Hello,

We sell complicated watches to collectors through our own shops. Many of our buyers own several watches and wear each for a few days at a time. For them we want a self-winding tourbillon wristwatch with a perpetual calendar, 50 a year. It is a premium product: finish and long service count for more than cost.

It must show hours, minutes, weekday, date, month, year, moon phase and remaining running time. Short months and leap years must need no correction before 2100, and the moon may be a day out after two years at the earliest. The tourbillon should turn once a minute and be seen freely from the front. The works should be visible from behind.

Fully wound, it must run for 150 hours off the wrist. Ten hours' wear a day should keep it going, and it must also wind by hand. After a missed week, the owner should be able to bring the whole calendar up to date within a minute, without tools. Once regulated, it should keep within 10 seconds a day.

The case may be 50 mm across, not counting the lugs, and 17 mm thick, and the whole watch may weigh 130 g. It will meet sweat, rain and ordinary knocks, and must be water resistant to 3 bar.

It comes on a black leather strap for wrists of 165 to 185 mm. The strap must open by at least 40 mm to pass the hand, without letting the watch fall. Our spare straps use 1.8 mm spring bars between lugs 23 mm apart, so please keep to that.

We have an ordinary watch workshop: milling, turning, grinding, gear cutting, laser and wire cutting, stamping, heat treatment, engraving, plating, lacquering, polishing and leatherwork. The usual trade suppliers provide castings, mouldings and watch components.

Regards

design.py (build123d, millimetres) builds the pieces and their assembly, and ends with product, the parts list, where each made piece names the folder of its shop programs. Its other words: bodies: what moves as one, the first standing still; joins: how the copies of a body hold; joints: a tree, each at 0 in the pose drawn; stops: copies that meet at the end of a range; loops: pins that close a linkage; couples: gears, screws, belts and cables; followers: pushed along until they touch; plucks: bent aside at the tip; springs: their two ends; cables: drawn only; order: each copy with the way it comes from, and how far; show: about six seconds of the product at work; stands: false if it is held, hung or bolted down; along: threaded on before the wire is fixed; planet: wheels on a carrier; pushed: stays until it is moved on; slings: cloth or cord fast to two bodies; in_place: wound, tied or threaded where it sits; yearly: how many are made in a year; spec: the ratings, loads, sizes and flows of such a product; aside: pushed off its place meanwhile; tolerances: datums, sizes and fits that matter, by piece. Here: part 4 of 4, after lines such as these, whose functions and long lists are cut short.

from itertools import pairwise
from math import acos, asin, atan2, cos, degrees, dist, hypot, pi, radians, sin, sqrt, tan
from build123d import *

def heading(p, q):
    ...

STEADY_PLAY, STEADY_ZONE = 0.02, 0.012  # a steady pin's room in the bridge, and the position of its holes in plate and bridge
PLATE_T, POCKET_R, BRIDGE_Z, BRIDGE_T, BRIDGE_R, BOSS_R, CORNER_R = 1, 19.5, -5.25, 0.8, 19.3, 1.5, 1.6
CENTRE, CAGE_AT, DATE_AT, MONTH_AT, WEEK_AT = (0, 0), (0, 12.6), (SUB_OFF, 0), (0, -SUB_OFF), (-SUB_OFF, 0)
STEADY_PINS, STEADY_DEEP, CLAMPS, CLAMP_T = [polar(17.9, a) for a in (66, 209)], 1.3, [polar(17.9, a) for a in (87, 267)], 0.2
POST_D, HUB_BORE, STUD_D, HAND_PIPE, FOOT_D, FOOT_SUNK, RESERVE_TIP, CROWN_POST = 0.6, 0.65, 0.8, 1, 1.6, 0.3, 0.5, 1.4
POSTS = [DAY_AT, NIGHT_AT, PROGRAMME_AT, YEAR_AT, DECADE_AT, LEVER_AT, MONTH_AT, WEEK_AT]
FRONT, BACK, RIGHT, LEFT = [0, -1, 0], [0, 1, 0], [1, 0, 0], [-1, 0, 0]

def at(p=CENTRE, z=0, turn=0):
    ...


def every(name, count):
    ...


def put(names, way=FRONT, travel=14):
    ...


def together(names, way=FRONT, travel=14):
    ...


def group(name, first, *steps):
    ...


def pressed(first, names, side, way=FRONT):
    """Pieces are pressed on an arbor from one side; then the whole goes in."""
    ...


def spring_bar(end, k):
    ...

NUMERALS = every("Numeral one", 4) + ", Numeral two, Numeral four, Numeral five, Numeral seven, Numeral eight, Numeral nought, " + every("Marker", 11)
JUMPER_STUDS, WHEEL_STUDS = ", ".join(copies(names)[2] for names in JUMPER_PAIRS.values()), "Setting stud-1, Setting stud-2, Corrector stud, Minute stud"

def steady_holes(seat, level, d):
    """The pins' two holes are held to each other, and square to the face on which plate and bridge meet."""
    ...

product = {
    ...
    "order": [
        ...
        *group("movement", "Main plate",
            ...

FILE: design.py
               together("Centre jewel, Jewel-1, Fixed wheel, " + every("Post", len(POSTS))), together("Cage bearing outer, Cage bearing inner", BACK),
               put("Stem pinion, Stem spring, Lay pinion-1, Lay pinion-2"), together("Axle pin, Lay pin-1, Lay pin-2", RIGHT),
               put("Crown post, Steady pin-1, Steady pin-2, Detent, Screw-6, Cage pinion", BACK),

               group("cage", "Cage base", together(f"Foot jewel, Cage jewel-1, Cage jewel-2, Banking pin, Spacer-1, Spacer-2, {every('Pillar', 3)}"),
                     pressed("Escapement arbor-1", "Escape wheel", FRONT),
                     group("fork", "Escapement arbor-2", put("Pallet fork"), together("Entry pallet, Exit pallet, Guard pin"), put("Dart", BACK)), put("@fork"),
                     put("Escape pinion", BACK), pressed("Escapement bridge", "Cage jewel-3, Cage jewel-4", FRONT), together(every("Escapement screw", 2)),
                     group("balance", "Balance staff", put("Roller, Impulse jewel, Safety roller", BACK), put("Balance, Weight pin-1, Weight pin-2, Timing weight-1, Timing weight-2, Hairspring")),
                     put("@balance"), together("Short arm, Long arm-1, Long arm-2"),
                     group("cage bridge", "Cage bridge", together("Shock setting, Shock jewel, Shock spring")), put("@cage bridge"), together(every("Cage screw", 3))),
               put("@cage"), pressed("Centre pinion", "Centre wheel", FRONT, BACK),
               group("barrel", "Barrel drum", put("Mainspring", BACK), [{"put": ["Barrel arbor-1"], "from": BACK, "travel": 8}], put("Barrel lid", BACK)), put("@barrel", BACK),
               group("differential", "Carrier pinion", put("Winding wheel, Carrier"), together(every("Ball", 3)), put("Running wheel, Spring washer")), put("@differential", BACK),
               pressed("Third pinion", "Third wheel", BACK, BACK), put("Crown wheel, Ratchet wheel, Click, Screw-5", BACK),
               pressed("Reserve arbor", "Reserve wheel", BACK, BACK), pressed("Reducer pinion", "Reducer wheel", BACK, BACK),
               group("bridge", "Bridge", together("Jewel-2, Jewel-3, Rotor post, Stop pin, Pawl pinion"), put("Pawl wheel", BACK),
                     pressed("Winder pinion", "Winder wheel", BACK), put("Winder stud")), put("@bridge", BACK),
               together(every("Screw", 4), BACK), put("Pawl lever, Rotor spacer", BACK),
               group("rotor", "Rotor", together("Rotor bearing outer, Rotor bearing inner"), put("Eccentric")), put("@rotor, Rotor screw", BACK),
               put("Cannon pinion"), pressed("Minute pinion", "Minute wheel", BACK), put("Setting idler, Setting wheel, Corrector wheel"),
               together(f"{WHEEL_STUDS}, Spring stud, {JUMPER_STUDS}"), pressed("Hour pipe", "Hour star, Hour wheel, Day pinion", FRONT),
               pressed("Hub-6", "Decade star", FRONT), put("Short jumper-3"), pressed("Hub-4", "Decade finger, Year star", FRONT), put("Long jumper-2, Decade disc"),
               pressed("Hand pipe-2", "Year finger, Month pinion", FRONT),
               pressed("Hub-1", "Day wheel-1, Day cam, Day finger-1", FRONT), pressed("Hub-2", "Day wheel-2, Week finger, Day finger-2", FRONT),
               pressed("Hand pipe-3", "Week star", FRONT), pressed("Hub-3", "Programme wheel, Programme cam", FRONT), pressed("Hub-5", "Calendar lever", FRONT),
               pressed("Hand pipe-1", "Month finger, Snail, Date star", FRONT), put("Year disc, Long jumper-1, Month jumper"),
               pressed("Moon disc", "Moon-1, Moon-2", FRONT), together("Short jumper-1, Short jumper-2"),
               group("dial", "Dial", together(every("Dial foot", 3) + ", Century tablet", BACK), together("Cage ring, " + NUMERALS)), put("@dial"),
               together(every("Small hand", 3)), put("Reserve hand, Hour hand, Minute hand")),
        *group("head", "Case", put("Tube", RIGHT), put("Crystal gasket, Crystal"), put("@movement", BACK, 20),
               group("stem", "Stem", put("Setting pinion, Stem seal", LEFT), put("Crown", RIGHT)), put("@stem", RIGHT),
               [{"put": [f"Casing clamp-{k}"], "path": [list(at(turn=heading(p, CENTRE)).x_axis.direction * 0.7), [0, 14, 0]]} for k, p in enumerate(CLAMPS, 1)],
               together("Screw-7, Screw-8", BACK), put("Back seal", BACK), pressed("Back", "Window gasket, Window", BACK, BACK)),
        *group("clasp", "Clasp leaf", put("Tang, Clasp frame", BACK), put("Clasp pin-1", LEFT), put("Clasp pin-2, Catch wire", RIGHT, 30)),
        *group("strap 1", "Lining", put("Strap, Padding-1, Upper cover", [0, 0, 1], 40), [{"put": ["Keeper-1"], "in_place": "wound"}], spring_bar("Lug", 1), spring_bar("Clasp", 1)),
        *group("strap 2", "Tail lining", put("Tail strap, Padding-2, Lower cover", [0, 0, -1], 60), spring_bar("Lug", 2), spring_bar("Clasp", 2)),
        {"put": ["@strap 1"]}, {"put": ["@strap 2"], "from": [0, 0, -1], "travel": 10},
        {"put": ["@clasp"], "path": [[0, -8, 0], [40, 0, 0]], "aside": {f"Clasp bar pin-{k + 1}": [x, 0, 0] for k, x in enumerate((1.2, -1.2, -1.2, 1.2))}},
        {"put": ["@head"], "from": FRONT, "travel": 20, "aside": {f"Lug bar pin-{k + 1}": [x, 0, 0] for k, x in enumerate((1.2, -1.2, -1.2, 1.2))}}],
    "show": [{"move": {"stem.turn": -360, "rotor": 180}, "seconds": 0.8}, *[{"move": {"balance": 200 * (-1) ** k}, "seconds": 0.3} for k in range(8)],
             {"move": {"minutes": -18 * 360}, "seconds": 3.2, "steady": True}],
    "tolerances": {"Main plate": steady_holes(BRIDGE_Z, BRIDGE_Z + STEADY_DEEP / 2, STUD_D), "Bridge": steady_holes(BRIDGE_T, BRIDGE_T / 2, STUD_D + STEADY_PLAY)},
    "spec": {"size": [48.4, None, 82.8]}}
